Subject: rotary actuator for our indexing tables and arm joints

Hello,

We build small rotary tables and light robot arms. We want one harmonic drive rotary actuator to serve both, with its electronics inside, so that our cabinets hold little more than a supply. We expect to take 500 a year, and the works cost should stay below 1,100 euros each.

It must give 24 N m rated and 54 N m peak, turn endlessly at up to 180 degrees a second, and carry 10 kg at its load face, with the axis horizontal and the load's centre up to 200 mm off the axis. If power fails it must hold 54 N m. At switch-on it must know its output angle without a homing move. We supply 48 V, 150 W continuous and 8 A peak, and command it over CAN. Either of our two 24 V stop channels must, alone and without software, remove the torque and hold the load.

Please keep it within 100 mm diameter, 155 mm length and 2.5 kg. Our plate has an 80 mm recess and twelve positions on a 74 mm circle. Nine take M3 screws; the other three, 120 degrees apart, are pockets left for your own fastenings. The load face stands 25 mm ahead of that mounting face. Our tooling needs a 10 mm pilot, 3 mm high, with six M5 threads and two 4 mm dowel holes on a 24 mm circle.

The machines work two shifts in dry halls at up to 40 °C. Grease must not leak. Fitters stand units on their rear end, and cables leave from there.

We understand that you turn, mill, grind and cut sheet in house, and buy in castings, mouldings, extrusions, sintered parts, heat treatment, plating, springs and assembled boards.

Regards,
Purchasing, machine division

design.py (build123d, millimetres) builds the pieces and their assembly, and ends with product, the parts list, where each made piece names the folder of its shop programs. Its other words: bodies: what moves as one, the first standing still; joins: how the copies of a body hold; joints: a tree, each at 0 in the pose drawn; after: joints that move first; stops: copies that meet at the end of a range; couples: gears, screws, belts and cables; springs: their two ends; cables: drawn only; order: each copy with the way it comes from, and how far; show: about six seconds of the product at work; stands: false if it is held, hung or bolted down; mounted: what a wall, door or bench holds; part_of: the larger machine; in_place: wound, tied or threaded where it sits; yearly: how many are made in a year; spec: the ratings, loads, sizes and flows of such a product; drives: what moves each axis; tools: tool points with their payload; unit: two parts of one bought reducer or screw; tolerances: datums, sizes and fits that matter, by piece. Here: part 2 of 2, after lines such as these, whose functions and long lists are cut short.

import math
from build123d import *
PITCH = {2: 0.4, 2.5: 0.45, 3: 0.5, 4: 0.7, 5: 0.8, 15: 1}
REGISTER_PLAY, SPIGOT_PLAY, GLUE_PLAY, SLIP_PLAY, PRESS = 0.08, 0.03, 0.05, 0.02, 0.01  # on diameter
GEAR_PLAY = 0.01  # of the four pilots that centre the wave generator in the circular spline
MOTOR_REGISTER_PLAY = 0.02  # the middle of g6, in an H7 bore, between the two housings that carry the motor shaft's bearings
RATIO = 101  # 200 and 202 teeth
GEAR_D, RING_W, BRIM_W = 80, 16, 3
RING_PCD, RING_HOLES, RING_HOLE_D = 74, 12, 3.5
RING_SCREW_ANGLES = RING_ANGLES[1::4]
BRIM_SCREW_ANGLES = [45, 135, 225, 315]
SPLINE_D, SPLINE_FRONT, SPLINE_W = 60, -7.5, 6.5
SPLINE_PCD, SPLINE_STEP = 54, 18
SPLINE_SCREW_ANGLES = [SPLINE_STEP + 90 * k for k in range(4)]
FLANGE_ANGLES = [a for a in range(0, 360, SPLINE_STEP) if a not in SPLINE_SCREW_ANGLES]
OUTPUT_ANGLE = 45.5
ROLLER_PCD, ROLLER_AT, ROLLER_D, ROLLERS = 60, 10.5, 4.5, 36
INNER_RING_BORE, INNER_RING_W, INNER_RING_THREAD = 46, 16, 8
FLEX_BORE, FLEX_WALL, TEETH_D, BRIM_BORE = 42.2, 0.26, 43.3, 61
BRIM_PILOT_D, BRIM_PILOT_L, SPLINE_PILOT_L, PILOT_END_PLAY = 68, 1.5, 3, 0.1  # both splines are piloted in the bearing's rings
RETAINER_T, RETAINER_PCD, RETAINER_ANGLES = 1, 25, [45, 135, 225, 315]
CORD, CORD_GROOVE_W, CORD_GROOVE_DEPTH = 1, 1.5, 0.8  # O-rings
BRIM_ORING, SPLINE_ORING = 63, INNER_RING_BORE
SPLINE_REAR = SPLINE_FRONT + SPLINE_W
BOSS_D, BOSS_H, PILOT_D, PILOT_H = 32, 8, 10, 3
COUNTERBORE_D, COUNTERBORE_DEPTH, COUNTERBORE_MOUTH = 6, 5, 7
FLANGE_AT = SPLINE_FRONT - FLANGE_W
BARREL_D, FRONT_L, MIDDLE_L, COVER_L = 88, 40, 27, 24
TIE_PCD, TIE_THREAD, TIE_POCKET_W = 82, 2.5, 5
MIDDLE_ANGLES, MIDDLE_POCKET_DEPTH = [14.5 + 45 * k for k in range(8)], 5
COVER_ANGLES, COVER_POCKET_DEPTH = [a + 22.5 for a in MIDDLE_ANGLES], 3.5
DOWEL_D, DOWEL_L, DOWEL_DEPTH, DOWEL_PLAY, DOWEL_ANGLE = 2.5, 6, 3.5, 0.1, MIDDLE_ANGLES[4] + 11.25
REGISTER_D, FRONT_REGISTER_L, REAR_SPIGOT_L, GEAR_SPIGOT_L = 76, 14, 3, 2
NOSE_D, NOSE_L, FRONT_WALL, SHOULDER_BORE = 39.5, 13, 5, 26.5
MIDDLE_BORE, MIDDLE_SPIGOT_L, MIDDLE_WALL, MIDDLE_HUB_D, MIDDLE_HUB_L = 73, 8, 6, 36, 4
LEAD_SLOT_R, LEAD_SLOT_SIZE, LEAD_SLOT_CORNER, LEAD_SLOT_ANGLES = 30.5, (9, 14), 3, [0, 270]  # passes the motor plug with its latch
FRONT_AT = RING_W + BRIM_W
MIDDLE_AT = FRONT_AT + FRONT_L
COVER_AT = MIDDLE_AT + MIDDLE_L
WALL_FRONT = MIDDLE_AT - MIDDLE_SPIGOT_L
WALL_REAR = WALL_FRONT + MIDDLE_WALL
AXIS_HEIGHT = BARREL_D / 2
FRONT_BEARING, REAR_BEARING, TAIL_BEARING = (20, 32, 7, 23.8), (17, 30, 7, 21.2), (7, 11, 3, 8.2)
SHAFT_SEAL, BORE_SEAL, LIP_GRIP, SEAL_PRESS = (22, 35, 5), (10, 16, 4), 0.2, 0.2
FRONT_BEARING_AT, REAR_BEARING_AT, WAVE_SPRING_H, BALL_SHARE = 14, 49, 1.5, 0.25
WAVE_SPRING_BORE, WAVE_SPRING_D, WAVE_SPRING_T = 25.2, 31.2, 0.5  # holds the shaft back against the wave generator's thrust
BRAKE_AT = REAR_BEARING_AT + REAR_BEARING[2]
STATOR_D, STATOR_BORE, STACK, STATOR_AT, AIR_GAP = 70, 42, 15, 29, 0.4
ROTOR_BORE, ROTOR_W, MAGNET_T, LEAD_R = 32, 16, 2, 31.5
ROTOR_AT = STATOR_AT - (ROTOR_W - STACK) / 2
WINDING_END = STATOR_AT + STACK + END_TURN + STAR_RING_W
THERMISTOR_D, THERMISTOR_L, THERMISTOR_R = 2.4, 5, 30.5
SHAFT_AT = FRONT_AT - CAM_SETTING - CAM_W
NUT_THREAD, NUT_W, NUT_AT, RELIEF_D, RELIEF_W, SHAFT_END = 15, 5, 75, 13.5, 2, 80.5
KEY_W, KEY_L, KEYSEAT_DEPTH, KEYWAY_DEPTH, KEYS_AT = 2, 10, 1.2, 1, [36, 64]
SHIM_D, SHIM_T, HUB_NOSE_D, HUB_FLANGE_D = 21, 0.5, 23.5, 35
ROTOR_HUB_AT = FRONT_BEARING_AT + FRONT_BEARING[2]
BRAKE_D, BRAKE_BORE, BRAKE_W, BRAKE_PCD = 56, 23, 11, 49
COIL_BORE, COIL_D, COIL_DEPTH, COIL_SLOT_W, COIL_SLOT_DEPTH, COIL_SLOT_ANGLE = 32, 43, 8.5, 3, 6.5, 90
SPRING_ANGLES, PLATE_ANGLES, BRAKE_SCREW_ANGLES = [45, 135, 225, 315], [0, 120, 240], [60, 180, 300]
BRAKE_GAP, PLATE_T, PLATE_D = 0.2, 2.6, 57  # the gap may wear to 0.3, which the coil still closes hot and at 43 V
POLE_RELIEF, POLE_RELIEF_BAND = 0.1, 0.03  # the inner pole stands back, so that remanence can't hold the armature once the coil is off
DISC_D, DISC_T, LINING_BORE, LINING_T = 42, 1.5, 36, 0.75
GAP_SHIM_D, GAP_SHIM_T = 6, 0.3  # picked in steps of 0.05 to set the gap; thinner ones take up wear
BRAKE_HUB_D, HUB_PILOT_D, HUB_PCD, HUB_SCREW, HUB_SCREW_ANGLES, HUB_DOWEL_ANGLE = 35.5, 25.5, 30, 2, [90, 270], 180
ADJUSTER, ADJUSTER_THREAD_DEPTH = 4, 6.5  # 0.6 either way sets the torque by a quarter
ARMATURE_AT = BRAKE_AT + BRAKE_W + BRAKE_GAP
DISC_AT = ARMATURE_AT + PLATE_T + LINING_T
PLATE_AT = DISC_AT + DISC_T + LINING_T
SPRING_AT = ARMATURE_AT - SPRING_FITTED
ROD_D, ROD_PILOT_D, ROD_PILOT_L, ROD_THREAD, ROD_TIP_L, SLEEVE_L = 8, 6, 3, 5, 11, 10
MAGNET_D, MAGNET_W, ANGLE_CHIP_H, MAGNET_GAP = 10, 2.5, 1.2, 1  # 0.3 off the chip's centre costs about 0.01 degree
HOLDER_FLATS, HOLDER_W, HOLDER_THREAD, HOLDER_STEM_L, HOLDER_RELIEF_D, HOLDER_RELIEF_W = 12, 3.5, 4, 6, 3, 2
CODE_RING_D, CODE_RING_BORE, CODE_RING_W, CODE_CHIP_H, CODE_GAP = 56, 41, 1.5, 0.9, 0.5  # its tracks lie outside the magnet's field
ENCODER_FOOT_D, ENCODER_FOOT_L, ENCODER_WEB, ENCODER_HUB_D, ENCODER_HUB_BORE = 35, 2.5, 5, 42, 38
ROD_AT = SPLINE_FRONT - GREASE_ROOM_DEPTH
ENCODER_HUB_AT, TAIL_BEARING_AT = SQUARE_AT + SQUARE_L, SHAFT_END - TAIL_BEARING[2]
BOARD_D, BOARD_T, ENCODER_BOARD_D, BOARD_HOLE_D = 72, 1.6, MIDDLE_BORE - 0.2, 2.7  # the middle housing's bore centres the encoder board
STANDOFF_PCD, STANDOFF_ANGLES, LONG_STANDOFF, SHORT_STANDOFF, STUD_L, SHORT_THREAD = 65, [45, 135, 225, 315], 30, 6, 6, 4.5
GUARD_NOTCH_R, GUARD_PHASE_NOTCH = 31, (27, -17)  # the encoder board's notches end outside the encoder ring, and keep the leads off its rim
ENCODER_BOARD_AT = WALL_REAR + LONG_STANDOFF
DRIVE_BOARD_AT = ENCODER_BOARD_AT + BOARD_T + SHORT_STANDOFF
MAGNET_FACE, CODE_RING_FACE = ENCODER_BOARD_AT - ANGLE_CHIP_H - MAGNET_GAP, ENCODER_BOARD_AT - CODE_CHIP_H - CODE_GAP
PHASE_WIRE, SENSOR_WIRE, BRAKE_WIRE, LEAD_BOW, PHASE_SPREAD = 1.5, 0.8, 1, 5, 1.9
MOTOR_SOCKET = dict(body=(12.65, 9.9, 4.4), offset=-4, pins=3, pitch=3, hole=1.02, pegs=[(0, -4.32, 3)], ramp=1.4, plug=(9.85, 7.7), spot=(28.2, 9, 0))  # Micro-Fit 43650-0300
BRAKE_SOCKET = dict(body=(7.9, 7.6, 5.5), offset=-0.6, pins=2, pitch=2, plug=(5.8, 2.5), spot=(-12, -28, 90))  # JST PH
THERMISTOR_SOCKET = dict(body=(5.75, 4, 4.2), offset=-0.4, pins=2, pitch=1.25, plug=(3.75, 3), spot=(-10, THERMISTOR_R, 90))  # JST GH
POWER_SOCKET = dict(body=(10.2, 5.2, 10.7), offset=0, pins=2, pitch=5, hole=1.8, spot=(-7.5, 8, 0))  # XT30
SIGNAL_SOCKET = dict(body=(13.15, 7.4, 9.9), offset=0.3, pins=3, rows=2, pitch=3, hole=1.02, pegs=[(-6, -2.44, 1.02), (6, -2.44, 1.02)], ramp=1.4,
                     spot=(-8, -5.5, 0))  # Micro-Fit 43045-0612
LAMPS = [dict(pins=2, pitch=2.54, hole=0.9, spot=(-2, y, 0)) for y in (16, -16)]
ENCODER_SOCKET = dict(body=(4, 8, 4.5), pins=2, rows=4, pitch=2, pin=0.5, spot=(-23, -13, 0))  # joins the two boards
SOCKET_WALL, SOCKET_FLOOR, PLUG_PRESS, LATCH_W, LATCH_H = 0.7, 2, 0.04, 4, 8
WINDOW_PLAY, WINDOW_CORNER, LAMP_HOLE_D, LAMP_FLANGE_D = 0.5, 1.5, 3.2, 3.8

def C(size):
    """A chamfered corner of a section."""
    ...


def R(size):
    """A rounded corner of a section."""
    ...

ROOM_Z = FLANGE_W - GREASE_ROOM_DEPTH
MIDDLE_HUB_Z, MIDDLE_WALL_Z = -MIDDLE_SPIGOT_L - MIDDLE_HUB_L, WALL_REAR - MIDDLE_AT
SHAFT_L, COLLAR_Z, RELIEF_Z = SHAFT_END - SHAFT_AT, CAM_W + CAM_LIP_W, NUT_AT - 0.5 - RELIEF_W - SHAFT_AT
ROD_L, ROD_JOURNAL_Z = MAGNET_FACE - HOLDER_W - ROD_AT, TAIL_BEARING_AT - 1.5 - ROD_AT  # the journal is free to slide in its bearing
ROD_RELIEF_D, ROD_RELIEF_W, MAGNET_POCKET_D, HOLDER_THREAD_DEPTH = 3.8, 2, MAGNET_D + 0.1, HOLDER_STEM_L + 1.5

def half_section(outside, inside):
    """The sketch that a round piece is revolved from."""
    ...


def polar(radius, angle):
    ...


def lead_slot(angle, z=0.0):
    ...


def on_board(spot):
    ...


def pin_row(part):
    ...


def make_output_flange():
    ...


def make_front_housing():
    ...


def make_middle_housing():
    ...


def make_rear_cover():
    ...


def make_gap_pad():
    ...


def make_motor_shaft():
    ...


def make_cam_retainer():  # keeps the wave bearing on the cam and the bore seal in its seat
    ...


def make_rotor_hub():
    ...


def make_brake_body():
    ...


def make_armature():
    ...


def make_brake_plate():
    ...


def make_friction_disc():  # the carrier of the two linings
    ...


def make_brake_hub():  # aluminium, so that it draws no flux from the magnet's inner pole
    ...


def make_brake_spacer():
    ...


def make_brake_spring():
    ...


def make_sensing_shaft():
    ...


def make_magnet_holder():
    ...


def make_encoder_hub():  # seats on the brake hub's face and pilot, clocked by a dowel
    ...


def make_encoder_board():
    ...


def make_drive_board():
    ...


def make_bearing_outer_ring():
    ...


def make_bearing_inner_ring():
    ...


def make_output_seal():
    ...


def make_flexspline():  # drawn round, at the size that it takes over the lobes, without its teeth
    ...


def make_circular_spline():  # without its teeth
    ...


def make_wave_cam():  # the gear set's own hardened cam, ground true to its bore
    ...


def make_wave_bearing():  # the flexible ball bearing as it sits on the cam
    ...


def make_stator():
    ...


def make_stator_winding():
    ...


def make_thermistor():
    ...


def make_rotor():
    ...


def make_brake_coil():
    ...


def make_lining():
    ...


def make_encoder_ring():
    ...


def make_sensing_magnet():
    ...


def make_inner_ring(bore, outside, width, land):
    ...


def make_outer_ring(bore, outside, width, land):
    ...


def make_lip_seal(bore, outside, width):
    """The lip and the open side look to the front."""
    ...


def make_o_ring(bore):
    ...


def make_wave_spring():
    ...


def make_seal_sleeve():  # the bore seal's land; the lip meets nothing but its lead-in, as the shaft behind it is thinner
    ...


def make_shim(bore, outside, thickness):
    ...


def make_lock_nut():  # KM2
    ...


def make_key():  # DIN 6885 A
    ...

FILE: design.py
def make_dowel():
    with BuildPart() as pin:
        Cylinder(DOWEL_D / 2, DOWEL_L, align=(Align.CENTER, Align.CENTER, Align.MIN))
        chamfer(pin.edges().filter_by(GeomType.CIRCLE), 0.2)
    return pin.part


def hex_socket(across_flats, z):
    with BuildSketch(Plane.XY.offset(z)) as sketch:
        RegularPolygon(across_flats / 2, 6, major_radius=False)
    return sketch.sketch


def screw_section(d, length, head):
    return half_section([(d, -length, C(0.12 * d)), *head], [(0, -length), (0, head[-1][1])])


def make_cap_screw(d, length, knurled=False):  # ISO 4762
    head, key = {2: (3.8, 1.5), 2.5: (4.5, 2), 3: (5.5, 2.5)}[d]
    with BuildPart() as screw:
        revolve(screw_section(d, length, [(d, 0), (head, 0), (head, d, R(d / 10))]), Axis.Z)
        extrude(hex_socket(key, d), -0.55 * d, mode=Mode.SUBTRACT)
        if knurled:
            with Locations((0, 0, 0.45 * d)), PolarLocations(head / 2, 36):
                Box(0.12, 0.12, 0.8 * d, rotation=(0, 0, 45), mode=Mode.SUBTRACT)
    return screw.part


def make_button_screw(length):  # ISO 7380 M2.5
    with BuildPart() as screw:
        revolve(screw_section(2.5, length, [(2.5, 0), (4.7, 0), (4.7, 0.25), (3.9, 0.9), (2.2, 1.4)]), Axis.Z)
        extrude(hex_socket(1.5, 1.4), -1, mode=Mode.SUBTRACT)
    return screw.part


def make_set_screw(d, length):  # ISO 4026
    with BuildPart() as screw:
        revolve(screw_section(d, length, [(d, 0)]), Axis.Z)
        extrude(hex_socket(d / 2, 0), -1.5, mode=Mode.SUBTRACT)
    return screw.part


def make_standoff(length, thread):
    with BuildPart() as standoff:
        extrude(hex_socket(4.5, 0), length)
        revolve(screw_section(2.5, STUD_L, [(2.5, 0)]), Axis.Z)
        with Locations((0, 0, length)):
            Hole(2.5 / 2, thread)
    return standoff.part


# ---------------------------------------------------------------- sockets, plugs and lamps

def legs(socket):
    """The pins and pegs that pass through the board."""
    with BuildSketch(Plane.XY.offset(-BOARD_T - 1.4)) as sketch:
        for x, y, d in [(*pin, socket["hole"]) for pin in pin_row(socket)] + socket.get("pegs", []):
            with Locations((x, y)):
                Circle((d - 0.15) / 2)
    return sketch.sketch


def keyed_mouth(plane, length, width):
    """A socket's hollow, with one corner cut off as its key."""
    with BuildSketch(plane) as sketch:
        Rectangle(length, width)
        chamfer(sketch.vertices().sort_by_distance((length, width, 0))[0], 0.8)
    return sketch.sketch


def make_socket(socket):
    length, width, height = socket["body"]
    with BuildPart() as part:
        with Locations((0, socket["offset"], height / 2)):
            Box(length, width, height)
        extrude(keyed_mouth(Plane((0, socket["offset"], SOCKET_FLOOR)), length - 2 * SOCKET_WALL, width - 2 * SOCKET_WALL), height, mode=Mode.SUBTRACT)
        with Locations(*[(x, y, height / 2) for x, y in pin_row(socket)]):
            Cylinder(socket["hole"] / 3, height - 2)
        extrude(legs(socket), BOARD_T + SOCKET_FLOOR)
        if "ramp" in socket:
            with Locations((0, socket["offset"] - width / 2, height - 2)):
                Box(socket["ramp"], 2 * socket["ramp"] - SOCKET_WALL, 2)
    return part.part


def side_mouth(socket, grip=0.0):
    _, width, height = socket["body"]
    floor = Plane.XZ.offset(SOCKET_FLOOR - socket["offset"] - width / 2)
    return keyed_mouth(floor.shift_origin(floor.origin + (0, 0, height / 2)), socket["plug"][0] + grip, height - 2 * SOCKET_WALL + grip)


def make_side_socket(socket):
    length, width, height = socket["body"]
    with BuildPart() as part:
        with Locations((0, socket["offset"], height / 2)):
            Box(length, width, height)
        extrude(side_mouth(socket), width, mode=Mode.SUBTRACT)
        if "hole" in socket:
            extrude(legs(socket), BOARD_T + SOCKET_FLOOR)
        if "ramp" in socket:
            with Locations((0, socket["offset"] - width / 2 + 2, height)):
                Box(socket["ramp"], 2, socket["ramp"], align=(Align.CENTER, Align.CENTER, Align.MIN))
    return part.part


def make_plug(socket):
    (_, width, height), (length, tail) = socket["body"], socket["plug"]
    mouth = socket["offset"] - width / 2
    with BuildPart() as plug:
        extrude(side_mouth(socket, PLUG_PRESS), width - SOCKET_FLOOR)
        with Locations((0, mouth - tail / 2, height / 2)):
            Box(length + PLUG_PRESS, tail, height - SOCKET_WALL)
        if "ramp" in socket:  # the latch, on its post
            with Locations((0, mouth - 2, LATCH_H)):
                Box(LATCH_W, 1.5, LATCH_H - height / 2, align=(Align.CENTER, Align.CENTER, Align.MAX))
                Box(LATCH_W, 11, 1.8, align=(Align.CENTER, Align.CENTER, Align.MAX))
    return plug.part


def make_encoder_socket():
    pin, height = ENCODER_SOCKET["pin"], ENCODER_SOCKET["body"][2]
    with BuildPart() as socket:
        Box(*ENCODER_SOCKET["body"], align=(Align.CENTER, Align.CENTER, Align.MIN))
        with Locations(*[(x, y, height) for x, y in pin_row(ENCODER_SOCKET)]):
            Box(pin, pin, height - 0.5, align=(Align.CENTER, Align.CENTER, Align.MAX), mode=Mode.SUBTRACT)
    return socket.part


def make_encoder_plug():
    pin, (length, width, height) = ENCODER_SOCKET["pin"], ENCODER_SOCKET["body"]
    with BuildPart() as plug:
        Box(length, width, SHORT_STANDOFF - height, align=(Align.CENTER, Align.CENTER, Align.MIN))
        with Locations(*pin_row(ENCODER_SOCKET)):
            Box(pin, pin, SHORT_STANDOFF - 1, align=(Align.CENTER, Align.CENTER, Align.MIN))
    return plug.part


def make_lamp():
    with BuildPart() as lamp:
        revolve(half_section([(LAMP_FLANGE_D, 0), (LAMP_FLANGE_D, 1), (3, 1), (3, 5.16, R(1.45))], [(0, 0), (0, 5.16)]), Axis.Z)
        with Locations(*pin_row(LAMPS[0])):
            Box(0.5, 0.5, 4, align=(Align.CENTER, Align.CENTER, Align.MAX))
    return lamp.part


def make_lead_seal(wires, d):
    """Silicone that fills a lead slot: it grips the wires, keeps them off the edges, and keeps brake dust from the motor."""
    with BuildPart() as seal:
        extrude(lead_slot(0), BRAKE_AT - WALL_FRONT)
        with Locations(*wires):
            Hole((d + GLUE_PLAY) / 2)
    return seal.part


# ---------------------------------------------------------------- places in the product

AXIS = Location(Plane((0, 0, AXIS_HEIGHT), x_dir=(0, 0, 1), z_dir=(1, 0, 0)))
FLIP = Rot(180, 0, 0)


def at(station, angle=0.0, pcd=0.0):
    return AXIS * Rot(0, 0, angle) * Pos(pcd / 2, 0, station)


ENCODER_BOARD, DRIVE_BOARD = at(ENCODER_BOARD_AT + BOARD_T) * FLIP, at(DRIVE_BOARD_AT + BOARD_T) * FLIP


def on_front(part):
    return DRIVE_BOARD * on_board(part["spot"]) * Pos(0, 0, BOARD_T)


def on_rear(part, board=DRIVE_BOARD):
    return board * on_board(part["spot"]) * Rot(0, 180, 0)


if __name__ == "__main__":
    flange_screw, ring_screw, brim_screw = make_cap_screw(3, 18), make_cap_screw(3, 25, True), make_cap_screw(3, 8, True)
    spline_screw, housing_screw, cover_screw = make_cap_screw(2.5, 10), make_cap_screw(2.5, 30), make_cap_screw(2.5, 25)
    plate_screw, brake_screw, adjuster = make_cap_screw(3, 14), make_cap_screw(3, 16), make_set_screw(ADJUSTER, ADJUSTER)
    board_screw, retainer_screw, hub_screw = make_button_screw(5), make_button_screw(12), make_cap_screw(HUB_SCREW, 8)
    spring, spacer, key, dowel, lining = make_brake_spring(), make_brake_spacer(), make_key(), make_dowel(), make_lining()
    brim_o_ring, gap_shim = make_o_ring(BRIM_ORING), make_shim(3, GAP_SHIM_D, GAP_SHIM_T)
    long_standoff, short_standoff = make_standoff(LONG_STANDOFF, STUD_L), make_standoff(SHORT_STANDOFF, SHORT_THREAD)
    assembly = Compound(children=[
        at(FRONT_AT) * make_front_housing(),  # Front housing-1
        at(MIDDLE_AT) * make_middle_housing(),  # Middle housing-1
        at(COVER_AT) * make_rear_cover(),  # Rear cover-1
        at(FLANGE_AT, OUTPUT_ANGLE) * make_output_flange(),  # Output flange-1
        at(0) * make_bearing_outer_ring(),  # Bearing outer ring-1
        at(0, OUTPUT_ANGLE) * make_bearing_inner_ring(),  # Bearing inner ring-1
        at(0.3) * make_output_seal(),  # Output seal-1
        at(0) * make_flexspline(),  # Flexspline-1
        at(SPLINE_FRONT, OUTPUT_ANGLE) * make_circular_spline(),  # Circular spline-1
        at(SHAFT_AT) * make_wave_cam(),  # Wave cam-1
        at(SHAFT_AT) * make_wave_bearing(),  # Wave bearing-1
        *[at(RING_W - BRIM_PILOT_L - CORD_GROOVE_DEPTH / 2) * brim_o_ring, at(FRONT_AT + CORD_GROOVE_DEPTH / 2) * brim_o_ring],  # Brim O ring
        at(SPLINE_FRONT - CORD_GROOVE_DEPTH / 2) * make_o_ring(SPLINE_ORING),  # Flange O ring-1
        at(SPLINE_REAR + CORD_GROOVE_DEPTH / 2) * make_o_ring(SPLINE_ORING),  # Spline O ring-1
        *[at(FLANGE_AT + COUNTERBORE_DEPTH, OUTPUT_ANGLE + a, SPLINE_PCD) * FLIP * flange_screw for a in FLANGE_ANGLES],  # Flange screw
        *[at(SPLINE_FRONT + 3, OUTPUT_ANGLE + a, SPLINE_PCD) * FLIP * spline_screw for a in SPLINE_SCREW_ANGLES],  # Spline screw
        *[at(0, a, RING_PCD) * FLIP * ring_screw for a in RING_SCREW_ANGLES],  # Ring screw
        *[at(FRONT_AT, a, RING_PCD) * brim_screw for a in BRIM_SCREW_ANGLES],  # Brim screw
        *[at(COVER_AT - MIDDLE_POCKET_DEPTH, a, TIE_PCD) * housing_screw for a in MIDDLE_ANGLES],  # Housing screw
        *[at(COVER_AT + COVER_L - COVER_POCKET_DEPTH, a, TIE_PCD) * cover_screw for a in COVER_ANGLES],  # Cover screw
        *[at(seam - DOWEL_DEPTH, DOWEL_ANGLE, TIE_PCD) * dowel for seam in (MIDDLE_AT, COVER_AT)],  # Dowel
        at(ENCODER_HUB_AT - DOWEL_L / 2, HUB_DOWEL_ANGLE, HUB_PCD) * dowel,  # Dowel-3
        at(SHAFT_AT) * make_motor_shaft(),  # Motor shaft-1
        at(SHAFT_AT - RETAINER_T) * make_cam_retainer(),  # Cam retainer-1
        *[at(SHAFT_AT - RETAINER_T, a, RETAINER_PCD) * FLIP * retainer_screw for a in RETAINER_ANGLES],  # Retainer screw
        *[at(station, 0, seat - 2 * KEYSEAT_DEPTH) * key for station, seat in zip(KEYS_AT, (REAR_BEARING[0], NUT_THREAD))],  # Key
        at(FRONT_AT - NOSE_L) * make_lip_seal(*SHAFT_SEAL),  # Shaft seal-1
        at(SHAFT_AT) * make_lip_seal(*BORE_SEAL),  # Bore seal-1
        at(FRONT_BEARING_AT - WAVE_SPRING_H) * make_wave_spring(),  # Wave spring-1
        at(FRONT_BEARING_AT) * make_outer_ring(*FRONT_BEARING),  # Front bearing outer-1
        at(FRONT_BEARING_AT) * make_inner_ring(*FRONT_BEARING),  # Front bearing inner-1
        at(REAR_BEARING_AT) * make_outer_ring(*REAR_BEARING),  # Rear bearing outer-1
        at(REAR_BEARING_AT) * make_inner_ring(*REAR_BEARING),  # Rear bearing inner-1
        at(STATOR_AT) * make_stator(),  # Stator-1
        at(STATOR_AT) * make_stator_winding(),  # Stator winding-1
        at(WINDING_END, LEAD_SLOT_ANGLES[1], 2 * THERMISTOR_R) * make_thermistor(),  # Thermistor-1
        at(ROTOR_HUB_AT) * make_rotor_hub(),  # Rotor hub-1
        at(ROTOR_AT) * make_rotor(),  # Rotor-1
        at(REAR_BEARING_AT - SHIM_T) * make_shim(REAR_BEARING[0], SHIM_D, SHIM_T),  # Shim-1
        at(BRAKE_AT) * make_brake_body(),  # Brake body-1
        at(BRAKE_AT + BRAKE_W - COIL_DEPTH) * make_brake_coil(),  # Brake coil-1
        *[at(BRAKE_AT + BRAKE_W, a, BRAKE_PCD) * brake_screw for a in BRAKE_SCREW_ANGLES],  # Brake screw
        *[at(SPRING_AT - ADJUSTER, a, BRAKE_PCD) * FLIP * adjuster for a in SPRING_ANGLES],  # Adjuster
        *[at(SPRING_AT, a, BRAKE_PCD) * spring for a in SPRING_ANGLES],  # Brake spring
        *[at(BRAKE_AT + BRAKE_W, a, BRAKE_PCD) * spacer for a in PLATE_ANGLES],  # Brake spacer
        *[at(PLATE_AT - GAP_SHIM_T, a, BRAKE_PCD) * gap_shim for a in PLATE_ANGLES],  # Gap shim
        at(ARMATURE_AT) * make_armature(),  # Armature-1
        at(DISC_AT) * make_friction_disc(),  # Friction disc-1
        *[at(station) * lining for station in (DISC_AT - LINING_T, DISC_AT + DISC_T)],  # Lining
        at(PLATE_AT) * make_brake_plate(),  # Brake plate-1
        *[at(PLATE_AT + PLATE_T, a, BRAKE_PCD) * plate_screw for a in PLATE_ANGLES],  # Plate screw
        at(BRAKE_AT) * make_brake_hub(),  # Brake hub-1
        at(NUT_AT) * make_lock_nut(),  # Lock nut-1
        at(ROD_AT, OUTPUT_ANGLE) * make_sensing_shaft(),  # Sensing shaft-1
        at(ROD_AT) * make_seal_sleeve(),  # Seal sleeve-1
        at(MAGNET_FACE - HOLDER_W) * make_magnet_holder(),  # Magnet holder-1
        at(MAGNET_FACE - MAGNET_W) * make_sensing_magnet(),  # Sensing magnet-1
        at(ENCODER_HUB_AT) * make_encoder_hub(),  # Encoder hub-1
        *[at(ENCODER_HUB_AT + ENCODER_WEB, a, HUB_PCD) * hub_screw for a in HUB_SCREW_ANGLES],  # Hub screw
        at(CODE_RING_FACE - CODE_RING_W) * make_encoder_ring(),  # Encoder ring-1
        at(TAIL_BEARING_AT) * make_outer_ring(*TAIL_BEARING),  # Tail bearing outer-1
        at(TAIL_BEARING_AT) * make_inner_ring(*TAIL_BEARING),  # Tail bearing inner-1
        *[at(WALL_REAR, a, STANDOFF_PCD) * long_standoff for a in STANDOFF_ANGLES],  # Long standoff
        *[at(ENCODER_BOARD_AT + BOARD_T, a, STANDOFF_PCD) * short_standoff for a in STANDOFF_ANGLES],  # Short standoff
        *[at(DRIVE_BOARD_AT + BOARD_T, a, STANDOFF_PCD) * board_screw for a in STANDOFF_ANGLES],  # Board screw
        ENCODER_BOARD * make_encoder_board(),  # Encoder board-1
        DRIVE_BOARD * make_drive_board(),  # Drive board-1
        on_rear(ENCODER_SOCKET, ENCODER_BOARD) * make_encoder_socket(),  # Encoder socket-1
        on_front(ENCODER_SOCKET) * make_encoder_plug(),  # Encoder plug-1
        on_rear(MOTOR_SOCKET) * make_side_socket(MOTOR_SOCKET),  # Motor socket-1
        on_rear(MOTOR_SOCKET) * make_plug(MOTOR_SOCKET),  # Motor plug-1
        on_rear(BRAKE_SOCKET) * make_side_socket(BRAKE_SOCKET),  # Brake socket-1
        on_rear(BRAKE_SOCKET) * make_plug(BRAKE_SOCKET),  # Brake plug-1
        on_rear(THERMISTOR_SOCKET) * make_side_socket(THERMISTOR_SOCKET),  # Thermistor socket-1
        on_rear(THERMISTOR_SOCKET) * make_plug(THERMISTOR_SOCKET),  # Thermistor plug-1
        on_rear(POWER_SOCKET) * make_socket(POWER_SOCKET),  # Power socket-1
        on_rear(SIGNAL_SOCKET) * make_socket(SIGNAL_SOCKET),  # Signal socket-1
        on_rear(LAMPS[0]) * make_lamp(),  # Green lamp-1
        on_rear(LAMPS[1]) * make_lamp(),  # Blue lamp-1
        at(DRIVE_BOARD_AT + BOARD_T) * make_gap_pad(),  # Gap pad-1
        at(WALL_FRONT, LEAD_SLOT_ANGLES[0]) * make_lead_seal([(LEAD_R, x) for x, _ in pin_row(MOTOR_SOCKET)], PHASE_WIRE),  # Phase lead seal-1
        at(WALL_FRONT, LEAD_SLOT_ANGLES[1]) * make_lead_seal([(THERMISTOR_R + x, 0) for x, _ in pin_row(THERMISTOR_SOCKET)], SENSOR_WIRE),  # Sensor lead seal-1
    ])


def copies(name, count):
    return [f"{name}-{k + 1}" for k in range(count)]


def one(*names):
    return [f"{name}-1" for name in names]


def point(station, angle=0.0, pcd=0.0):
    return tuple(at(station, angle, pcd).position)


def made(folder, material, finish, **more):
    return {"folder": folder, "material": material, "finish": finish, **more}


def bought(name, material, finish, grams, **more):
    return {"bought": name, "material": material, "finish": finish, "grams": grams, **more}


def threads(d, pcd, angles, start, end, male=False):
    return [{"male": male, "d": d, "pitch": PITCH[d], "from": [*polar(pcd / 2, a), start], "to": [*polar(pcd / 2, a), end]} for a in angles]


def standoff(length, thread, grams):
    return bought(f"hex standoff M2.5x{length} male-female", "brass C360", "nickel", grams,
                  threads=threads(2.5, 0, [0], 0, -STUD_L, True) + threads(2.5, 0, [0], length, length - thread))


FORWARD, REARWARD, UP, DOWN, NEAR, FAR = [-1, 0, 0], [1, 0, 0], [0, 0, 1], [0, 0, -1], [0, -1, 0], [0, 1, 0]


def from_front(names, travel):
    return {"put": names, "from": FORWARD, "travel": travel}


def from_rear(names, travel):
    return {"put": names, "from": REARWARD, "travel": travel}


def group(name, first, *steps):
    return {"group": name, "steps": [{"put": first}, *steps]}


def wire(d, colour, *way):
    return {"d": d, "finish": f"{colour} plastic", "through": [["frame", list(where), list(heading)] for where, heading in way]}


def plug_ends(socket):
    """Where the wires enter a plug on the drive board."""
    (_, width, height), tail = socket["body"], socket["plug"][1]
    return [tuple((on_rear(socket) * Pos(x, socket["offset"] - width / 2 - tail, height / 2)).position) for x, _ in pin_row(socket)]


def plug_in(name, way):
    """A plug comes from the rear, and slides into its socket along the board."""
    return {"put": one(name), "path": [way, [20, 0, 0]]}


def phase_leads():
    leads = []
    for k, (colour, (y, _), end) in enumerate(zip(("yellow", "green", "blue"), pin_row(MOTOR_SOCKET), plug_ends(MOTOR_SOCKET)[::-1])):
        in_slot, in_notch = (y, AXIS_HEIGHT + LEAD_R), (GUARD_PHASE_NOTCH[1] + 1 + k / 2, AXIS_HEIGHT + GUARD_PHASE_NOTCH[0] + 1 + k * PHASE_SPREAD)
        leads.append(wire(PHASE_WIRE, colour, *[((station, *in_slot), REARWARD) for station in (WINDING_END, WALL_REAR)],
                          *[((station, *in_notch), REARWARD) for station in (CODE_RING_FACE, DRIVE_BOARD_AT - 2.5)], (end, FAR)))
    return leads


def thermistor_leads():
    out = GUARD_NOTCH_R + 1.5 - THERMISTOR_R
    way = [(WINDING_END, 0, 0), (WALL_REAR, 0, 0), (PLATE_AT, out, LEAD_BOW), (ENCODER_BOARD_AT, out, 0), (DRIVE_BOARD_AT - 1, out / 2, 0)]
    return [wire(SENSOR_WIRE, "white", *[((station, y + aside, AXIS_HEIGHT + bow), REARWARD) for station, aside, bow in way], ((x, y, z), DOWN))
            for x, y, z in plug_ends(THERMISTOR_SOCKET)]


def brake_leads():
    station, leads = BRAKE_AT + BRAKE_W / 2, []
    for colour, side, end in zip(("red", "black"), (-1, 1), plug_ends(BRAKE_SOCKET)):
        in_slot, in_notch = AXIS_HEIGHT + side * COIL_SLOT_W / 5, -GUARD_NOTCH_R - 2 - side
        leads.append(wire(BRAKE_WIRE, colour, ((station, 0.1 - COIL_D / 2, in_slot), NEAR), ((station, -BRAKE_D / 2, in_slot), NEAR),
                          ((station + 5, -BRAKE_D / 2 - 5, in_slot), REARWARD),
                          *[((board, in_notch, AXIS_HEIGHT + 1), REARWARD) for board in (CODE_RING_FACE, DRIVE_BOARD_AT - 3)], (end, DOWN)))
    return leads


GEAR = "strain wave gear set, size 17 hat type, 101:1"

CROSSED_ROLLER = "crossed roller bearing 46x80x17, size 17, the gear set's own"
MOTOR = "frameless torque motor 70x15, 48 V, 0.4 N m at 3.3 A, 1 N m peak"
TAIL = "ball bearing MR117ZZ 7x11x3"
SEALANT = "neutral-cure silicone sealant"
STEEL, ALUMINIUM, BLACK = "bearing steel 100Cr6", "aluminium 6061-T6", "blackened steel"

product = {
    "name": "Harmonic drive rotary actuator",
    "yearly": 500,
    "pieces": {
        "Front housing": made("front_housing", ALUMINIUM, "aluminium"),
        "Middle housing": made("middle_housing", ALUMINIUM, "aluminium", threads=threads(2.5, STANDOFF_PCD, STANDOFF_ANGLES, MIDDLE_WALL_Z, -MIDDLE_SPIGOT_L)),
        "Rear cover": made("rear_cover", ALUMINIUM, "aluminium"),
        "Output flange": made("output_flange", "aluminium 7075-T6", "aluminium", threads=threads(ROD_THREAD, 0, [0], ROOM_Z - ROD_PILOT_L - 0.5, ROOM_Z - ROD_TIP_L - 1.5)),
        "Motor shaft": made("motor_shaft", "alloy steel 42CrMo4", "steel", threads=threads(NUT_THREAD, 0, [0], SHAFT_L, RELIEF_Z + RELIEF_W, True)),
        "Cam retainer": made("cam_retainer", "stainless steel 304", "stainless steel"),
        "Rotor hub": made("rotor_hub", "aluminium 7075-T6", "aluminium"),
        "Brake body": made("brake_body", "free-cutting steel 11SMnPb30", "zinc steel"),
        "Armature": made("armature", "mild steel S235", BLACK),
        "Brake plate": made("brake_plate", "mild steel S235", BLACK),
        "Friction disc": made("friction_disc", "stainless steel 304", "stainless steel"),
        "Brake hub": made("brake_hub", "aluminium 7075-T6", "dark grey aluminium"),
        "Brake spacer": made("brake_spacer", "stainless steel 303", "stainless steel"),
        "Brake spring": made("brake_spring", "spring steel", "steel"),
        "Sensing shaft": made("sensing_shaft", "stainless steel 303", "stainless steel",
                              threads=threads(ROD_THREAD, 0, [0], -ROD_TIP_L, -ROD_PILOT_L - ROD_RELIEF_W, True)
                              + threads(HOLDER_THREAD, 0, [0], ROD_L, ROD_L - HOLDER_THREAD_DEPTH)),
        "Magnet holder": made("magnet_holder", "brass C360", "brass", threads=threads(HOLDER_THREAD, 0, [0], -HOLDER_STEM_L, -HOLDER_RELIEF_W, True)),
        "Encoder hub": made("encoder_hub", ALUMINIUM, "aluminium"),
        "Encoder board": made("encoder_board", "FR4", "green plastic"),
        "Drive board": made("drive_board", "FR4", "green plastic"),
        "Gap pad": made("gap_pad", "silicone", "light blue rubber"),
        "Bearing outer ring": bought(CROSSED_ROLLER, STEEL, BLACK, 206, threads=threads(3, RING_PCD, BRIM_SCREW_ANGLES, RING_W, RING_W - INNER_RING_THREAD)),
        "Bearing inner ring": bought(CROSSED_ROLLER, STEEL, "steel", 140,
                                     threads=threads(3, SPLINE_PCD, FLANGE_ANGLES, SPLINE_REAR, SPLINE_REAR + INNER_RING_THREAD)
                                     + threads(2.5, SPLINE_PCD, SPLINE_SCREW_ANGLES, SPLINE_REAR, SPLINE_REAR + INNER_RING_THREAD)),
        "Output seal": bought("lip seal 59.4x68x4.2 FKM, the output bearing's own", "rubber FKM", "#2e2422 rubber", 5),
        "Flexspline": bought(GEAR, "alloy steel 42CrMo4", "steel", 65),
        "Circular spline": bought(GEAR, "ductile iron", BLACK, 57),
        "Wave cam": bought(GEAR, STEEL, "steel", 23),
        "Wave bearing": bought(GEAR, STEEL, "steel", 19),
        "Brim O ring": {"bought": f"ORING {BRIM_ORING}x{CORD}", "material": "rubber NBR"},
        "Flange O ring": {"bought": f"ORING {SPLINE_ORING}x{CORD}", "material": "rubber NBR"},
        "Spline O ring": {"bought": f"ORING {SPLINE_ORING}x{CORD}", "material": "rubber NBR"},
        "Flange screw": {"bought": "ISO4762 M3x18", "finish": BLACK},
        "Spline screw": {"bought": "ISO4762 M2.5x10", "finish": BLACK},
        "Ring screw": {"bought": "ISO4762 M3x25", "finish": BLACK},
        "Brim screw": {"bought": "ISO4762 M3x8", "finish": BLACK},
        "Housing screw": {"bought": "ISO4762 M2.5x30", "finish": BLACK},
        "Cover screw": {"bought": "ISO4762 M2.5x25", "finish": BLACK},
        "Plate screw": {"bought": "ISO4762 M3x14", "finish": BLACK},
        "Brake screw": {"bought": "ISO4762 M3x16", "finish": BLACK},
        "Board screw": {"bought": "ISO7380 M2.5x5"},
        "Retainer screw": {"bought": "ISO7380 M2.5x12"},
        "Hub screw": {"bought": "ISO4762 M2x8", "finish": BLACK},
        "Adjuster": {"bought": "ISO4026 M4x4", "finish": BLACK},
        "Dowel": {"bought": f"ISO2338 {DOWEL_D}x{DOWEL_L}"},
        "Key": bought("parallel key DIN 6885 A 2x2x10", "steel C45", "steel", 0.3),
        "Shaft seal": bought("lip seal 22x35x5 NBR", "rubber NBR", "black rubber", 4),
        "Bore seal": bought("lip seal 10x16x4 NBR", "rubber NBR", "black rubber", 1),
        "Seal sleeve": bought("inner ring IR 6x10x10, hardened to 60 HRC and plunge ground", STEEL, "steel", 3.8),
        "Wave spring": bought(f"wave spring washer {WAVE_SPRING_BORE}x{WAVE_SPRING_D}x{WAVE_SPRING_T} for a 32 mm bore, 100 N at {WAVE_SPRING_H} mm",
                              "spring steel", "steel", 1, flexible=True),
        "Front bearing outer": {"bought": "BEARING 6804"},
        "Front bearing inner": {"bought": "BEARING 6804"},
        "Rear bearing outer": {"bought": "BEARING 6903"},
        "Rear bearing inner": {"bought": "BEARING 6903"},
        "Tail bearing outer": bought(TAIL, STEEL, "steel", 0.5),
        "Tail bearing inner": bought(TAIL, STEEL, "steel", 0.3),
        "Stator": bought(MOTOR, "electrical steel M270-35A", "dark grey steel", 160),
        "Stator winding": bought(MOTOR, "copper", "copper", 85),
        "Rotor": bought(MOTOR, "steel", "nickel", 60),
        "Thermistor": bought("NTC thermistor 10k", "epoxy", "black plastic", 0.2),
        "Shim": bought("shim ring 17x21x0.5", "spring steel", "steel", 0.5),
        "Gap shim": bought(f"shim ring DIN 988 3x{GAP_SHIM_D}x{GAP_SHIM_T}", "spring steel", "steel", 0.04),
        "Brake coil": bought("potted brake coil 48 V 15 W, class F", "copper", "copper", 27),
        "Lining": bought("moulded brake lining ring 36x42x0.75, ground, friction 0.3 or more", "friction composite", "#6b4a2b plastic", 0.5),
        "Lock nut": bought("lock nut KM2 M15x1", "steel C45", "steel", 10, threads=threads(NUT_THREAD, 0, [0], 0, NUT_W)),
        "Sensing magnet": bought("diametral encoder magnet 10x2.5, N35SH", "neodymium", "nickel", 1.5),
        "Encoder ring": bought("two-track magnet ring 41x56x1.5, 64 pole pairs of 1.28", "ferrite", "dark grey plastic", 9),
        "Long standoff": standoff(LONG_STANDOFF, STUD_L, 4.3),
        "Short standoff": standoff(SHORT_STANDOFF, SHORT_THREAD, 0.9),
        "Encoder socket": bought("board-to-board socket 2x4, 2 mm pitch", "PA6", "black plastic", 0.3),
        "Encoder plug": bought("board-to-board pin header 2x4, 2 mm pitch", "PA6", "black plastic", 0.2),
        "Motor socket": bought("Molex Micro-Fit 3-pole socket 8.5 A, side entry", "PA6", "black plastic", 0.8),
        "Motor plug": bought("Molex Micro-Fit 3-pole plug 8.5 A", "PA6", "black plastic", 0.8),
        "Brake socket": bought("JST PH 2-pole socket 2 A, side entry", "PA6", "white plastic", 0.3),
        "Brake plug": bought("JST PH 2-pole plug 2 A", "PA6", "white plastic", 0.2),
        "Thermistor socket": bought("JST GH 2-pole socket, side entry", "PA6", "white plastic", 0.2),
        "Thermistor plug": bought("JST GH 2-pole plug", "PA6", "white plastic", 0.1),
        "Power socket": bought("XT30 2-pole socket 15 A", "PA6", "yellow plastic", 1),
        "Signal socket": bought("Molex Micro-Fit 6-pole socket, latching", "PA6", "black plastic", 1.2),
        "Green lamp": {"bought": "LED 3", "finish": "green plastic"},
        "Blue lamp": {"bought": "LED 3", "finish": "blue plastic"},
        "Phase lead seal": bought(SEALANT, "silicone", "grey rubber", 0.7),
        "Sensor lead seal": bought(SEALANT, "silicone", "grey rubber", 0.7),
    },
    "bodies": {
        "frame": one("Front housing"),
        # The tail bearing's inner ring is a sliding fit, and turns with the sensing shaft by friction alone
        "output": one("Output flange", "Circular spline", "Bearing inner ring", "Flange O ring", "Spline O ring", "Sensing shaft", "Seal sleeve", "Magnet holder",
                      "Sensing magnet", "Tail bearing inner")
        + copies("Flange screw", 16) + copies("Spline screw", 4),
        # The wave bearing's outer ring really stays with the flexspline, and the friction disc floats along its hub
        "rotor": one("Motor shaft", "Wave cam", "Wave bearing", "Cam retainer", "Bore seal", "Front bearing inner", "Rotor hub", "Rotor", "Shim", "Rear bearing inner",
                     "Brake hub", "Friction disc", "Lock nut", "Encoder hub", "Encoder ring", "Tail bearing outer")
        + copies("Key", 2) + copies("Retainer screw", 4) + copies("Lining", 2) + copies("Hub screw", 2) + ["Dowel-3"],
        "armature": one("Armature"),
    },
    "joins": [
        [*one("Output seal", "Bearing outer ring"), "press"],
        [*one("Shaft seal", "Front housing"), "press"],
        [*one("Bore seal", "Motor shaft"), "press"],
        [*one("Front bearing inner", "Motor shaft"), "press"],
        [*one("Rear bearing inner", "Motor shaft"), "press"],
        ["Dowel-1", "Front housing-1", "press"],
        ["Dowel-2", "Middle housing-1", "press"],
        ["Dowel-3", "Brake hub-1", "press"],
        [*one("Stator", "Front housing"), "glue"],
        [*one("Thermistor", "Stator winding"), "glue"],
        [*one("Rotor", "Rotor hub"), "glue"],
        [*one("Brake coil", "Brake body"), "glue"],
        *[[lining, "Friction disc-1", "glue"] for lining in copies("Lining", 2)],
        [*one("Encoder ring", "Encoder hub"), "glue"],
        [*one("Seal sleeve", "Sensing shaft"), "glue"],
        [*one("Tail bearing outer", "Motor shaft"), "glue"],
        [*one("Sensing magnet", "Magnet holder"), "glue"],
        [*one("Gap pad", "Drive board"), "glue"],  # it only clings by its own tack
        *[[seal, "Middle housing-1", "glue"] for seal in one("Phase lead seal", "Sensor lead seal")],
        [*one("Lock nut", "Motor shaft"), "glue"],  # medium threadlocker, in place of a tab washer
        # Every screw, the adjusters, the sensing shaft and its magnet holder take it too, and are not listed
        ["Encoder socket-1", "Encoder board-1", "solder"],
        *[[part, "Drive board-1", "solder"]
          for part in one("Encoder plug", "Motor socket", "Brake socket", "Thermistor socket", "Power socket", "Signal socket", "Green lamp", "Blue lamp")],
        # The plugs are held by their contacts and by hooks or bumps, which are not drawn
        *[[*one(f"{lead} plug", f"{lead} socket"), "press"] for lead in ("Motor", "Brake", "Thermistor")],
    ],
    "joints": [
        {"name": "output", "type": "hinge", "on": "frame", "moves": "output", "at": point(ROLLER_AT), "axis": REARWARD, "after": {"brake": BRAKE_GAP}},
        {"name": "motor", "type": "hinge", "on": "frame", "moves": "rotor", "at": point(STATOR_AT + STACK / 2), "axis": REARWARD},
        {"name": "brake", "type": "slide", "on": "frame", "moves": "armature", "at": point(ARMATURE_AT), "axis": FORWARD, "range": [0, BRAKE_GAP]},
    ],
    "stops": [
        {"joint": "brake", "at": 0, "between": one("Armature", "Lining")},
        {"joint": "brake", "at": BRAKE_GAP, "between": one("Armature", "Brake body")},
    ],
    # The teeth that carry this ratio, and the 11 g of grease round them, are not drawn
    "couples": [{"follows": "motor", "drive": "output", "ratio": RATIO, "between": one("Wave bearing", "Circular spline"), "unit": True}],
    "springs": [{"copy": copy, "from": ["frame", point(SPRING_AT, a, BRAKE_PCD)], "to": ["armature", point(ARMATURE_AT, a, BRAKE_PCD)]}
                for copy, a in zip(copies("Brake spring", 4), SPRING_ANGLES)],
    # 0.4 and 1 N m, through 101:1 at 75%, give 30 and 75 N m; the drive limits the current to the gear's ratings.
    "drives": [{"joint": "output", "by": one("Stator", "Rotor"), "rated": 24, "peak": 54, "speed": 180, "brake": True}],
    "tools": [{"on": "Output flange-1", "at": point(FLANGE_AT - BOSS_H), "payload_kg": 10}],
    # Rails: 48 V, 3 A rated and 8 A peak, from the machine's supply through the XT30 socket and a 10 A fuse; braking energy returns
    #   the same way, so that supply needs a shunt regulator; two 47 uF polymer capacitors and 24 uF of ceramics carry the bridge's 2 A of ripple;
    #   12 V 0.3 A (LM5164) for the gate drivers; 5 V 0.3 A (AP63205) for the encoders; 3.3 V 0.15 A (AP2112K) for the controller and CAN.
    # Motor: three MOSFET half bridges, 3.3 A rated and 8.5 A peak, by three 0.5 mm2 leads and the Micro-Fit plug.
    # Brake: 48 V 0.31 A to release and 40% of that to hold, between a high-side and a low-side switch, by the red and black pair and the PH plug.
    # Thermistor: an analogue input, by the white pair and the GH plug.
    # Motor and output encoders: SPI, by the header and socket between the two boards.
    # Stop button: its two 24 V channels enter at the signal socket, beside CAN. Each cuts the torque and drops the brake without the controller:
    #   one opens the gate drivers' supply and the brake's high side, the other shuts the drivers down and opens the brake's low side.
    #   The controller reads both channels and the coil through 100k or more, so it can find a failed switch but can't override one.
    "cables": phase_leads() + thermistor_leads() + brake_leads(),
    "order": [
        {"put": one("Front housing")},
        from_front(one("Shaft seal"), 15),
        group("shaft", one("Motor shaft"),
              from_front(one("Bore seal"), 15),
              from_rear(one("Tail bearing outer", "Tail bearing inner"), 10),
              {"put": copies("Key", 2), "from": UP, "travel": 20}),
        from_front(["@shaft"], 85),
        from_rear(one("Wave spring"), 75),
        from_rear(one("Front bearing outer", "Front bearing inner"), 75),  # each bearing is pressed by its inner ring, while the shaft stands on its collar
        group("stator", one("Stator", "Stator winding"), from_rear(one("Thermistor"), 12)),
        from_rear(["@stator"], 62),
        from_rear(["Dowel-1"], 30),
        group("rotor", one("Rotor hub"), from_rear(one("Rotor"), 30)),
        from_rear(["@rotor"], 72),
        from_rear(one("Shim"), 45),
        group("middle", one("Middle housing"), from_rear(["Dowel-2"], 12)),
        from_rear(["@middle"], 48),
        from_rear(one("Rear bearing outer", "Rear bearing inner"), 48),
        from_rear(copies("Housing screw", 8), 45),
        {"put": one("Phase lead seal", "Sensor lead seal"), "in_place": "poured"},
        group("magnet", one("Brake body"), from_rear(one("Brake coil"), 18), from_front(copies("Adjuster", 4), 12)),
        from_rear(["@magnet"], 42),
        from_rear(copies("Brake screw", 3), 45),
        from_rear(copies("Brake spring", 4), 35),
        from_rear(one("Armature"), 28),
        group("hub", one("Brake hub"), from_rear(["Dowel-3"], 12)),
        from_rear(["@hub"], 40),
        from_rear(one("Lock nut"), 22),  # against a spanner on the collar, which no gear covers yet
        from_rear(copies("Brake spacer", 3), 28),
        from_rear(copies("Gap shim", 3), 22),
        group("disc", one("Friction disc"), from_front(["Lining-1"], 10), from_rear(["Lining-2"], 10)),
        from_rear(["@disc"], 25),
        from_rear(one("Brake plate"), 22),
        from_rear(copies("Plate screw", 3), 35),
        from_front(["Brim O ring-2"], 32),
        group("gear", one("Bearing outer ring", "Bearing inner ring"),
              from_front(one("Output seal"), 15),
              from_rear(["Brim O ring-1"], 10),
              from_rear(one("Flexspline"), 35),
              from_rear(copies("Brim screw", 4), 18),
              from_front(one("Spline O ring"), 12),
              from_front(one("Circular spline"), 18),
              from_front(copies("Spline screw", 4), 22)),
        from_front(["@gear"], 35),
        from_front(copies("Ring screw", 3), 42),
        from_front(one("Wave cam", "Wave bearing"), 15),  # turned on its pilot as it is eased in, so that the teeth mesh evenly
        from_front(one("Cam retainer"), 10),
        from_front(copies("Retainer screw", 4), 20),
        group("sensing shaft", one("Sensing shaft"), from_front(one("Seal sleeve"), 25)),
        group("flange", one("Output flange"), from_rear(one("Flange O ring"), 10), from_rear(["@sensing shaft"], 25)),
        from_front(["@flange"], 108),
        from_front(copies("Flange screw", 16), 42),
        group("output encoder", one("Magnet holder"), from_rear(one("Sensing magnet"), 10)),
        from_rear(["@output encoder"], 20),
        group("motor encoder", one("Encoder hub"), from_rear(one("Encoder ring"), 10)),
        from_rear(["@motor encoder"], 20),
        from_rear(copies("Hub screw", 2), 25),
        from_rear(copies("Long standoff", 4), 48),
        group("encoder board", one("Encoder board"), from_rear(one("Encoder socket"), 10)),
        from_rear(["@encoder board"], 15),
        from_rear(copies("Short standoff", 4), 15),
        group("drive", one("Drive board"),
              from_front(one("Encoder plug"), 12),
              from_rear(one("Motor socket", "Brake socket", "Thermistor socket", "Power socket", "Signal socket", "Green lamp", "Blue lamp"), 12)),
        from_rear(["@drive"], 15),
        from_rear(copies("Board screw", 4), 20),
        plug_in("Motor plug", [0, -9, 0]),
        plug_in("Brake plug", [0, 0, 6.5]),
        plug_in("Thermistor plug", [0, 0, 3]),
        from_rear(one("Gap pad"), 15),
        from_rear(one("Rear cover"), 38),
        from_rear(copies("Cover screw", 8), 42),
    ],
    "show": [
        {"move": {"brake": BRAKE_GAP}, "seconds": 0.3},
        {"move": {"output": 90}, "seconds": 0.8},
        {"move": {"output": 180}, "seconds": 0.8},
        {"move": {"output": 360}, "seconds": 1.5},
        {"move": {"output": 0}, "seconds": 2.5},
        {"move": {"brake": 0}, "seconds": 0.3},
    ],
    "tolerances": {"Brake body": {"datums": [[0, -BRAKE_PCD / 2, BRAKE_W], *[[*polar(BRAKE_PCD / 2, a), BRAKE_W / 2] for a in BRAKE_SCREW_ANGLES[:2]]],
                                  "features": [{"at": [(BRAKE_BORE + COIL_BORE) / 4, 0, BRAKE_W - POLE_RELIEF], "place": POLE_RELIEF_BAND}]},
                   # The cam is rigid on its shaft, so these two fits centre it in the teeth
                   "Front housing": {"features": [{"at": [(BRIM_BORE - GEAR_PLAY) / 2, 0, -GEAR_SPIGOT_L / 2], "size": "h6"},
                                                  {"at": [REGISTER_D / 2, 0, FRONT_L - MIDDLE_SPIGOT_L / 2], "size": "H7"}]},
                   "Middle housing": {"features": [{"at": [(REGISTER_D - MOTOR_REGISTER_PLAY) / 2, 0, -MIDDLE_SPIGOT_L / 2], "size": "js6"}]}},
    "stands": False,
    "mounted": one("Bearing outer ring"),  # bolted to the machine through the ring's nine free holes
    "part_of": "robot arm or rotary table",
    "spec": {
        "grams": 1900,
        "volts": 48,
        "watts": 150,
        "mates": [["Output flange-1", "PCD 24"], ["Bearing outer ring-1", "PCD 74"]],
        "loads": [{"joint": "output", "newton_metres": 54}, {"on": "Output flange-1", "newtons": 100, "way": DOWN, "at": point(FLANGE_AT - BOSS_H)}],
    },
}
